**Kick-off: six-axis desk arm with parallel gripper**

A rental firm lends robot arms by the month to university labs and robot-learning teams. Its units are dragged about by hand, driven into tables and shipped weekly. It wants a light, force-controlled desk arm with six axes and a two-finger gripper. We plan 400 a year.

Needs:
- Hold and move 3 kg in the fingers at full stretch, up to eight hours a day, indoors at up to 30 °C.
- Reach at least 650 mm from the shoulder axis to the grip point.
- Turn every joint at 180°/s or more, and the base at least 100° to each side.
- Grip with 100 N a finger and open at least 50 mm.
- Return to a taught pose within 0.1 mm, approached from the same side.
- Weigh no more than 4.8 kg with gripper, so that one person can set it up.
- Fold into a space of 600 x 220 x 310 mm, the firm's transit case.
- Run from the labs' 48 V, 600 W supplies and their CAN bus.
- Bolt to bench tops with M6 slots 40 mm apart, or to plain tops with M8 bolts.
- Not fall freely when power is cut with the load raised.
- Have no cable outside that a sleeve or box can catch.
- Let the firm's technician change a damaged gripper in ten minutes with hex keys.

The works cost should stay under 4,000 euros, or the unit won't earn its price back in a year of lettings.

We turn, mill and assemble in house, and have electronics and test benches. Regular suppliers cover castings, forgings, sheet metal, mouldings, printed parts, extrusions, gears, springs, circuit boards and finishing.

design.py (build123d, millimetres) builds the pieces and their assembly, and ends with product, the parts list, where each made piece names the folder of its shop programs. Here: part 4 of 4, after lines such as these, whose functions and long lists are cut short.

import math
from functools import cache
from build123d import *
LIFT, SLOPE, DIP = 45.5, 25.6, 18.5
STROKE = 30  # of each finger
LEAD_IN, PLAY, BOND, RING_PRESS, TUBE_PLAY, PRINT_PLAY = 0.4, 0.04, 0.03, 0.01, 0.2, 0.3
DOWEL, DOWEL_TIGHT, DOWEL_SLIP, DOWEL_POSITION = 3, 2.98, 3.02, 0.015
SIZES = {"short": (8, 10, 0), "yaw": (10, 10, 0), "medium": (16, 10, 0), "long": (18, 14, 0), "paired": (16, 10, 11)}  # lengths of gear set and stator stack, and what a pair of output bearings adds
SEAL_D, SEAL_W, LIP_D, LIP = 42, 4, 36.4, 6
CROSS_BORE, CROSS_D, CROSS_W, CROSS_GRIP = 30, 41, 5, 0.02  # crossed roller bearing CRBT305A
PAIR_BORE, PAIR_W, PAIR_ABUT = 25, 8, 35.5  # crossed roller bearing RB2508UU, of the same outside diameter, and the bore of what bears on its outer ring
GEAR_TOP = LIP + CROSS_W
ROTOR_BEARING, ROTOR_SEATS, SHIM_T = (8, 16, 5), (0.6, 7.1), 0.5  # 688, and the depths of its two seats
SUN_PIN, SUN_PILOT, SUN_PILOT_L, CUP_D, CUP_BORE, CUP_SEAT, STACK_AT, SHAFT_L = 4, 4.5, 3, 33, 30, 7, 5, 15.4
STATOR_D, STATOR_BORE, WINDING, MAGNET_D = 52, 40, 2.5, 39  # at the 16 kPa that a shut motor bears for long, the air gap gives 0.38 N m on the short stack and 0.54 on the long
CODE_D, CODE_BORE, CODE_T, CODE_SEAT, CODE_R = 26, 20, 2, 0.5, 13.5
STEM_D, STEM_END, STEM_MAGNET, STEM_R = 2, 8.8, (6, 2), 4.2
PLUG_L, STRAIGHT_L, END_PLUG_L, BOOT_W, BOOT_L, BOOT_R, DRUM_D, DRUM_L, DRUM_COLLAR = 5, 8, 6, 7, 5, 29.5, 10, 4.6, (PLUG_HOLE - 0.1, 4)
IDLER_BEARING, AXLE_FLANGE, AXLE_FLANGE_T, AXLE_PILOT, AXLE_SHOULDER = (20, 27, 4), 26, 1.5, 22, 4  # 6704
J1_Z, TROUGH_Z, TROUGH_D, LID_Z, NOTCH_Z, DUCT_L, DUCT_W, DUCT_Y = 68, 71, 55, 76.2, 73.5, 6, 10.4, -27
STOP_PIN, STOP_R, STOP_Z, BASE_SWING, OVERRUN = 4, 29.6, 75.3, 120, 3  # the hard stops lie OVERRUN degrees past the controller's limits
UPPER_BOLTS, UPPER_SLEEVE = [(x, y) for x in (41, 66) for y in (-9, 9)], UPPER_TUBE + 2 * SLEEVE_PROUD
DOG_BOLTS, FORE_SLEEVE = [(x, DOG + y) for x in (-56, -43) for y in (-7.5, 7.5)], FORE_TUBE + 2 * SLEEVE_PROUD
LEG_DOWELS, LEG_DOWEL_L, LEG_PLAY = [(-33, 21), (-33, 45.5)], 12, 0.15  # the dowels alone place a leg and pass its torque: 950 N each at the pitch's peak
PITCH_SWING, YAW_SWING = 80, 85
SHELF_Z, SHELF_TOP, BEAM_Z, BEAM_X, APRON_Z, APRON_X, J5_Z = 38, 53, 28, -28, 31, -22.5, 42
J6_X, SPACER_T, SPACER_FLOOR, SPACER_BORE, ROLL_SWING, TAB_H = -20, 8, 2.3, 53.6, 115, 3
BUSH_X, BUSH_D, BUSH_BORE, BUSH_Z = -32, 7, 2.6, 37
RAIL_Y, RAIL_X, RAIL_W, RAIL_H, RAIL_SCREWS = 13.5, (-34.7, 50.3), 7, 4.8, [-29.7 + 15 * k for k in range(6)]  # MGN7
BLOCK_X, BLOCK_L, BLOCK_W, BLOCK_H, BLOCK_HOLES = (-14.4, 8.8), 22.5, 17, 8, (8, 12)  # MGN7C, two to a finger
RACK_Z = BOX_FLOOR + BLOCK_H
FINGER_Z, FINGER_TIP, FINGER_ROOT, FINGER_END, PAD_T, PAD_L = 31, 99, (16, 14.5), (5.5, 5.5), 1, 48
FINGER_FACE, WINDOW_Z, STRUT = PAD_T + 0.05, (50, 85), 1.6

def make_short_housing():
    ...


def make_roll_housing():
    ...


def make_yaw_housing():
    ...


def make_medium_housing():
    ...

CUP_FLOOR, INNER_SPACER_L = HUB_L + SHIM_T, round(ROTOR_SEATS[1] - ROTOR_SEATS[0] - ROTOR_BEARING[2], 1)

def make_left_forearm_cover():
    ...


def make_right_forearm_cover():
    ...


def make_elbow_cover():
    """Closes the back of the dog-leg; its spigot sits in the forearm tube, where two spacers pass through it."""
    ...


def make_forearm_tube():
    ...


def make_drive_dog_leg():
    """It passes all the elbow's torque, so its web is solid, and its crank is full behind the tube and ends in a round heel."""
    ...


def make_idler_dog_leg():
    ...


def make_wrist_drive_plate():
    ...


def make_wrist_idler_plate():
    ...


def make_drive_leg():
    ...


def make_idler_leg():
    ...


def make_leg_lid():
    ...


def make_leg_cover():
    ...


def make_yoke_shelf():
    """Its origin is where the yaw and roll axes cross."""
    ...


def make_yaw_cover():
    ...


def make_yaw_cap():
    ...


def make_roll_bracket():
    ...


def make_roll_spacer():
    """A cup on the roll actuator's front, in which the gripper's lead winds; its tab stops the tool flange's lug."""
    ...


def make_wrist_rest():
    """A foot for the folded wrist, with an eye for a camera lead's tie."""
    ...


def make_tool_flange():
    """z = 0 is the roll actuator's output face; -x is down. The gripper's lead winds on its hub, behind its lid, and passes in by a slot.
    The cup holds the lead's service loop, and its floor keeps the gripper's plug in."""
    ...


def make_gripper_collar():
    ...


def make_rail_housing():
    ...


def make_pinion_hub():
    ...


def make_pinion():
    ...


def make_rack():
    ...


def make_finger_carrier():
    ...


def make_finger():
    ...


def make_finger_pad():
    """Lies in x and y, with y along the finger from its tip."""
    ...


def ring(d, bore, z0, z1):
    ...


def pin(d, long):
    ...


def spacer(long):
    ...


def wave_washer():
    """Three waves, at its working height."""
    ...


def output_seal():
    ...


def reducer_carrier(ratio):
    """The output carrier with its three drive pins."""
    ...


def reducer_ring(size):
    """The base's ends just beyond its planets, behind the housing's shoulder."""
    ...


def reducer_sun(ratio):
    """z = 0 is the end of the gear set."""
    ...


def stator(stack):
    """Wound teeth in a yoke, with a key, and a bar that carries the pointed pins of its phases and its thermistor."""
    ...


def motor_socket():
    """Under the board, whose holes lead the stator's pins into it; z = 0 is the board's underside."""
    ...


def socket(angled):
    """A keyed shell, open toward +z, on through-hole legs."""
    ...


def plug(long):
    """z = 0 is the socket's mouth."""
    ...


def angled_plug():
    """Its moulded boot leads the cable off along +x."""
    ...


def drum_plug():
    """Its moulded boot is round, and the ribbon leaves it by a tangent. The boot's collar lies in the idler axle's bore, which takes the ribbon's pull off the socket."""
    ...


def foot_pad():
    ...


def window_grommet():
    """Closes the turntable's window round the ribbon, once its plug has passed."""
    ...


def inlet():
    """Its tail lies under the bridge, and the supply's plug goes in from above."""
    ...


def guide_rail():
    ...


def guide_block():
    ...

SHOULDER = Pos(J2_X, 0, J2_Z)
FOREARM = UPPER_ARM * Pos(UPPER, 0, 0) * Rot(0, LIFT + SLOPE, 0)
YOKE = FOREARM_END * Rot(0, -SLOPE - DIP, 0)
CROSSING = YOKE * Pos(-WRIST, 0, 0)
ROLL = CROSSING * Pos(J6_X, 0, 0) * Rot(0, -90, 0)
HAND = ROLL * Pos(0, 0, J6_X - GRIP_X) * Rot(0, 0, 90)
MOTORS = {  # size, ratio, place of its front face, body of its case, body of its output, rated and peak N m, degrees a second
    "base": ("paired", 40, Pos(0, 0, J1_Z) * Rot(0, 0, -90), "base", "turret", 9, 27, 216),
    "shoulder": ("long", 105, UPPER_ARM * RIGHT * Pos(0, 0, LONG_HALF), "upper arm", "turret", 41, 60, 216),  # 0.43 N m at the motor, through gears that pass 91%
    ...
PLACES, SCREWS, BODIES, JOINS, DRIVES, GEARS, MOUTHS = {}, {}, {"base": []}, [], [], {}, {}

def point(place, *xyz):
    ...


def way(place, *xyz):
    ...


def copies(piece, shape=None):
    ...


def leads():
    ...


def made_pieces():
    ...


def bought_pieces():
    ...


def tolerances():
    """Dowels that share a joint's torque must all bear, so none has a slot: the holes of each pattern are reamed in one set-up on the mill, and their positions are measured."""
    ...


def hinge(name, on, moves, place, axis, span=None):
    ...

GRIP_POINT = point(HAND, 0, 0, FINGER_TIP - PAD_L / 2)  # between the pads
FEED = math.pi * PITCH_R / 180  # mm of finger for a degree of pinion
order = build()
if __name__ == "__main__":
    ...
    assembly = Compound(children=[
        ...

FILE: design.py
        *copies("Wrist idler plate", make_wrist_idler_plate()),  # Wrist idler plate
        *copies("Drive dog-leg", make_drive_dog_leg()),  # Drive dog-leg
        *copies("Forearm tube", make_forearm_tube()),  # Forearm tube
        *copies("Elbow cover", make_elbow_cover()),  # Elbow cover
        *copies("Idler dog-leg", make_idler_dog_leg()),  # Idler dog-leg
        *copies("Wrist drive plate", make_wrist_drive_plate()),  # Wrist drive plate
        *copies("Medium housing", make_medium_housing()),  # Medium housing
        *copies("Left forearm cover", make_left_forearm_cover()),  # Left forearm cover
        *copies("Right forearm cover", make_right_forearm_cover()),  # Right forearm cover
        *copies("Drive leg", make_drive_leg()),  # Drive leg
        *copies("Yaw cover", make_yaw_cover()),  # Yaw cover
        *copies("Yoke shelf", make_yoke_shelf()),  # Yoke shelf
        *copies("Yaw housing", make_yaw_housing()),  # Yaw housing
        *copies("Short housing", make_short_housing()),  # Short housing
        *copies("Roll housing", make_roll_housing()),  # Roll housing
        *copies("Yaw cap", make_yaw_cap()),  # Yaw cap
        *copies("Roll bracket", make_roll_bracket()),  # Roll bracket
        *copies("Roll spacer", make_roll_spacer()),  # Roll spacer
        *copies("Wrist rest", make_wrist_rest()),  # Wrist rest
        *copies("Leg lid", make_leg_lid()),  # Leg lid
        *copies("Idler leg", make_idler_leg()),  # Idler leg
        *copies("Leg cover", make_leg_cover()),  # Leg cover
        *copies("Pinion hub", make_pinion_hub()),  # Pinion hub
        *copies("Gripper collar", make_gripper_collar()),  # Gripper collar
        *copies("Rail housing", make_rail_housing()),  # Rail housing
        *copies("Pinion", make_pinion()),  # Pinion
        *copies("Rack", make_rack()),  # Rack
        *copies("Finger", make_finger()),  # Finger
        *copies("Finger carrier", make_finger_carrier()),  # Finger carrier
        *copies("Finger pad", make_finger_pad()),  # Finger pad
        *copies("Tool flange", make_tool_flange()),  # Tool flange
        *copies("Angled plug", angled_plug()),  # Angled plug
        *copies("Back socket", socket(False)),  # Back socket
        *copies("Base bearing inner ring", ring(31.8, PAIR_BORE, -LIP - PAIR_W, -LIP)),  # Base bearing inner ring
        *copies("Base bearing outer ring", ring(CROSS_D, 34, -LIP - PAIR_W, -LIP)),  # Base bearing outer ring
        *copies("Base inlet", inlet()),  # Base inlet
        *copies("Cable bush", ring(BUSH_D, BUSH_BORE, BUSH_Z, SHELF_TOP)),  # Cable bush
        *copies("Dowel", pin(DOWEL, 8)),  # Dowel
        *copies("Drum plug", drum_plug()),  # Drum plug
        *copies("Encoder stem 28", pin(STEM_D, 28)),  # Encoder stem 28
        *copies("Encoder stem 30", pin(STEM_D, 30)),  # Encoder stem 30
        *copies("Encoder stem 36", pin(STEM_D, 36)),  # Encoder stem 36
        *copies("Encoder stem 42", pin(STEM_D, 42)),  # Encoder stem 42
        *copies("End plug", plug(END_PLUG_L)),  # End plug
        *copies("Guide block", guide_block()),  # Guide block
        *copies("Guide rail", guide_rail()),  # Guide rail
        *copies("Idler bearing inner ring", ring(23.4, IDLER_BEARING[0], 0, IDLER_BEARING[2])),  # Idler bearing inner ring
        *copies("Idler bearing outer ring", ring(IDLER_BEARING[1], 23.5, 0, IDLER_BEARING[2])),  # Idler bearing outer ring
        *copies("Leg dowel", pin(DOWEL, LEG_DOWEL_L)),  # Leg dowel
        *copies("Long magnet ring", ring(MAGNET_D, CUP_D, -SIZES["long"][1], 0)),  # Long magnet ring
        *copies("Long stator", stator(SIZES["long"][1])),  # Long stator
        *copies("Magnet ring", ring(MAGNET_D, CUP_D, -SIZES["short"][1], 0)),  # Magnet ring
        *copies("Motor socket", motor_socket()),  # Motor socket
        *copies("Output bearing inner ring", ring(35.3, CROSS_BORE, -GEAR_TOP, -LIP)),  # Output bearing inner ring
        *copies("Output bearing outer ring", ring(CROSS_D, 35.7, -GEAR_TOP, -LIP)),  # Output bearing outer ring
        *copies("Output code magnet", ring(STEM_MAGNET[0], STEM_D + PLAY, 0, STEM_MAGNET[1])),  # Output code magnet
        *copies("Output seal", output_seal()),  # Output seal
        *copies("Reducer 8 carrier", reducer_carrier(8)),  # Reducer 8 carrier
        *copies("Reducer 8 ring", reducer_ring("short")),  # Reducer 8 ring
        *copies("Reducer 8 sun", reducer_sun(8)),  # Reducer 8 sun
        *copies("Reducer 24 carrier", reducer_carrier(24)),  # Reducer 24 carrier
        *copies("Reducer 24 ring", reducer_ring("yaw")),  # Reducer 24 ring
        *copies("Reducer 24 sun", reducer_sun(24)),  # Reducer 24 sun
        *copies("Reducer 40 carrier", reducer_carrier(40)),  # Reducer 40 carrier
        *copies("Reducer 40 ring", reducer_ring("medium")),  # Reducer 40 ring
        *copies("Reducer 40 short ring", reducer_ring("paired")),  # Reducer 40 short ring
        *copies("Reducer 40 sun", reducer_sun(40)),  # Reducer 40 sun
        *copies("Reducer 105 carrier", reducer_carrier(105)),  # Reducer 105 carrier
        *copies("Reducer 105 ring", reducer_ring("long")),  # Reducer 105 ring
        *copies("Reducer 105 sun", reducer_sun(105)),  # Reducer 105 sun
        *copies("Rest pad", foot_pad()),  # Rest pad
        *copies("Ring pin", pin(DOWEL, 6)),  # Ring pin
        *copies("Rotor bearing inner ring", ring(10.6, ROTOR_BEARING[0], 0, ROTOR_BEARING[2])),  # Rotor bearing inner ring
        *copies("Rotor bearing outer ring", ring(ROTOR_BEARING[1], 10.7, 0, ROTOR_BEARING[2])),  # Rotor bearing outer ring
        *copies("Rotor code ring", ring(CODE_D, CODE_BORE, -CODE_T, 0)),  # Rotor code ring
        *copies("Rotor shim", ring(ROTOR_BEARING[0] + 2, ROTOR_BEARING[0] + 0.05, -SHIM_T, 0)),  # Rotor shim
        *copies("Rotor spacer", ring(ROTOR_BEARING[0] + 2, ROTOR_BEARING[0] + 0.05, 0, INNER_SPACER_L)),  # Rotor spacer
        *copies("Side socket", socket(True)),  # Side socket
        *copies("Spacer 36", spacer(FORE_SLEEVE)),  # Spacer 36
        *copies("Spacer 46", spacer(UPPER_SLEEVE)),  # Spacer 46
        *copies("Stator", stator(SIZES["short"][1])),  # Stator
        *copies("Stop pin", pin(STOP_PIN, 10)),  # Stop pin
        *copies("Straight plug", plug(STRAIGHT_L)),  # Straight plug
        *copies("Wave washer", wave_washer()),  # Wave washer
        *copies("Window grommet", window_grommet()),  # Window grommet
        *copies("Countersunk screw M2x6"),  # Countersunk screw M2x6
        *copies("Countersunk screw M2.5x10"),  # Countersunk screw M2.5x10
        *copies("Countersunk screw M3x6"),  # Countersunk screw M3x6
        *copies("Countersunk screw M3x8"),  # Countersunk screw M3x8
        *copies("Countersunk screw M3x10"),  # Countersunk screw M3x10
        *copies("Countersunk screw M3x14"),  # Countersunk screw M3x14
        *copies("Countersunk screw M3x16"),  # Countersunk screw M3x16
        *copies("Bright screw M3x6"),  # Bright screw M3x6
        *copies("Bright screw M3x8"),  # Bright screw M3x8
        *copies("Cap screw M2x5"),  # Cap screw M2x5
        *copies("Cap screw M2.5x10"),  # Cap screw M2.5x10
        *copies("Cap screw M3x6"),  # Cap screw M3x6
        *copies("Cap screw M3x8"),  # Cap screw M3x8
        *copies("Cap screw M3x12"),  # Cap screw M3x12
        *copies("Cap screw M3x14"),  # Cap screw M3x14
        *copies("Cap screw M3x16"),  # Cap screw M3x16
        *copies("Cap screw M4x10"),  # Cap screw M4x10
        *copies("Wafer screw M2x4"),  # Wafer screw M2x4
        *copies("Wafer screw M2x5"),  # Wafer screw M2x5
        *copies("Button screw M2.5x12"),  # Button screw M2.5x12
        *copies("Button screw M3x6"),  # Button screw M3x6
        *copies("Button screw M3x8"),  # Button screw M3x8
        *copies("Button screw M4x10"),  # Button screw M4x10
    ])
    product = {
        "name": "Six-axis desk arm with parallel gripper (Galaxea A1Z)",
        "yearly": 400,
        "pieces": made_pieces() | bought_pieces(),
        "bodies": BODIES,
        "joins": JOINS,
        "tolerances": tolerances(),
        "joints": [
            hinge("base", "base", "turret", Pos(0, 0, J1_Z), (0, 0, 1), (-BASE_SWING, BASE_SWING)),
            hinge("shoulder", "turret", "upper arm", SHOULDER, (0, -1, 0), (-LIFT, 180 - LIFT)),
            hinge("elbow", "upper arm", "forearm", FOREARM, (0, 1, 0), (-LIFT - SLOPE, 180 - LIFT - SLOPE)),
            hinge("pitch", "forearm", "yoke", YOKE, (0, -1, 0), (-PITCH_SWING - SLOPE - DIP, PITCH_SWING - SLOPE - DIP)),
            hinge("yaw", "yoke", "roll bracket", CROSSING * Pos(0, 0, J5_Z), (0, 0, -1), (-YAW_SWING, YAW_SWING)),
            hinge("roll", "roll bracket", "hand", ROLL, (0, 0, 1), (-ROLL_SWING, ROLL_SWING)),
            hinge("grip", "hand", "pinion", HAND, (0, 0, -1), (0, STROKE / FEED)),
            *({"name": finger, "type": "slide", "on": "hand", "moves": finger, "at": point(HAND, sign * sum(BLOCK_X) / 2, sign * RAIL_Y, RACK_Z - 4), "axis": way(HAND, sign, 0, 0), "range": [0, STROKE]}
              for finger, sign in (("right finger", 1), ("left finger", -1))),
            *(hinge(f"{joint} rotor", case, f"{joint} rotor", at * Pos(0, 0, -GEAR_TOP - SIZES[size][0] - SIZES[size][2] - 7), (0, 0, 1)) for joint, (size, _, at, case, *_) in MOTORS.items()),
        ],
        "couples": [
            *({"follows": f"{joint} rotor", "drive": joint, "ratio": MOTORS[joint][1] * (-1 if joint in ("elbow", "grip") else 1), "between": GEARS[joint], "unit": True} for joint in MOTORS),
            *({"follows": finger, "drive": "grip", "ratio": FEED, "between": [f"Rack-{k}", "Pinion-1"]} for k, finger in ((1, "right finger"), (2, "left finger"))),
        ],
        "drives": DRIVES,  # 3 kg in the fingers at full stretch is within every rated torque
        "tools": [{"on": "Finger-1", "at": GRIP_POINT, "payload_kg": 3}],
        # One rail, 48 V at 12.5 A, comes from a 600 W bench supply through the 15 A fuse and the stop contactor of the box that goes out with each arm; the box's 54 V braking clamp lies on the arm's side of the contactor.
        # The box's latching stop button calls a damped halt, and its 0.5 s timer relay then opens the contactor, which cuts all drives. There are no holding brakes:
        # a board that is not enabled, or whose supply is under 36 V, shorts its stator by three brake MOSFETs, whose gates a capacitor keeps charged for minutes. With 3 kg at full stretch (39 N m)
        # the shoulder then sinks at 13 degrees a second. Comparators chop the short at 5 A, so that from any speed it brakes with a mean 53 N m at shoulder and elbow, 24 at base and pitch and 14 at the yaw, or less.
        # Seven leads (48 V, 0 V, CAN H, CAN L) chain the inlet to the base, shoulder, elbow, pitch, yaw, roll and grip boards: FEP cores of 0.75 mm2 to the pitch, then a 5 A wire-ended fuse in the lead and 0.35 mm2.
        # Each board limits what it draws from the rail: 4 A at shoulder and elbow, 1.7 A at the pitch, 1.2 A at base, yaw and roll, 0.6 A at the grip; that gives rated torque at full speed, and peak torque at lower speeds. The host keeps their sum to 12.5 A.
        # The host's adapter and the end plug terminate the bus. Each board makes its own 3.3 V, reads its rotor and output magnets, its own thermistor and the winding's,
        # and drives its stator (9 or 12 A at most, and no more than gives the joint's peak) by a MOSFET bridge, through the stator's pins and the motor socket.
        "cables": leads(),
        "stands": False,
        "mounted": ["Bench plate-1"],
        "order": order,
        "show": [
            {"move": {"base": 35, "shoulder": 70, "elbow": 15, "pitch": 15, "grip": 210}, "seconds": 1.6},
            {"move": {"grip": 70}, "seconds": 0.5},
            {"move": {"base": -15, "shoulder": 25, "elbow": 45, "pitch": -30, "yaw": 45, "roll": 60}, "seconds": 1.3},
            {"move": {"base": -75, "shoulder": 70, "elbow": 17, "pitch": 15, "yaw": 0, "roll": -90}, "seconds": 1.6},
            {"move": {"grip": 210}, "seconds": 0.4},
            {"move": {"base": 0, "shoulder": 0, "elbow": 0, "pitch": 0, "yaw": 0, "roll": 0, "grip": 0}, "seconds": 1.4},
        ],
        "spec": {"grams": 4800,
                 "volts": 48, "watts": 600, "loads": [{"on": "Finger-1", "newtons": 30, "way": [0, 0, -1], "at": GRIP_POINT},
                                                      {"on": "Finger-1", "newtons": 100, "way": way(HAND, 1, 0, 0), "at": point(HAND, FINGER_FACE, 0, FINGER_TIP - 5)}]},
    }
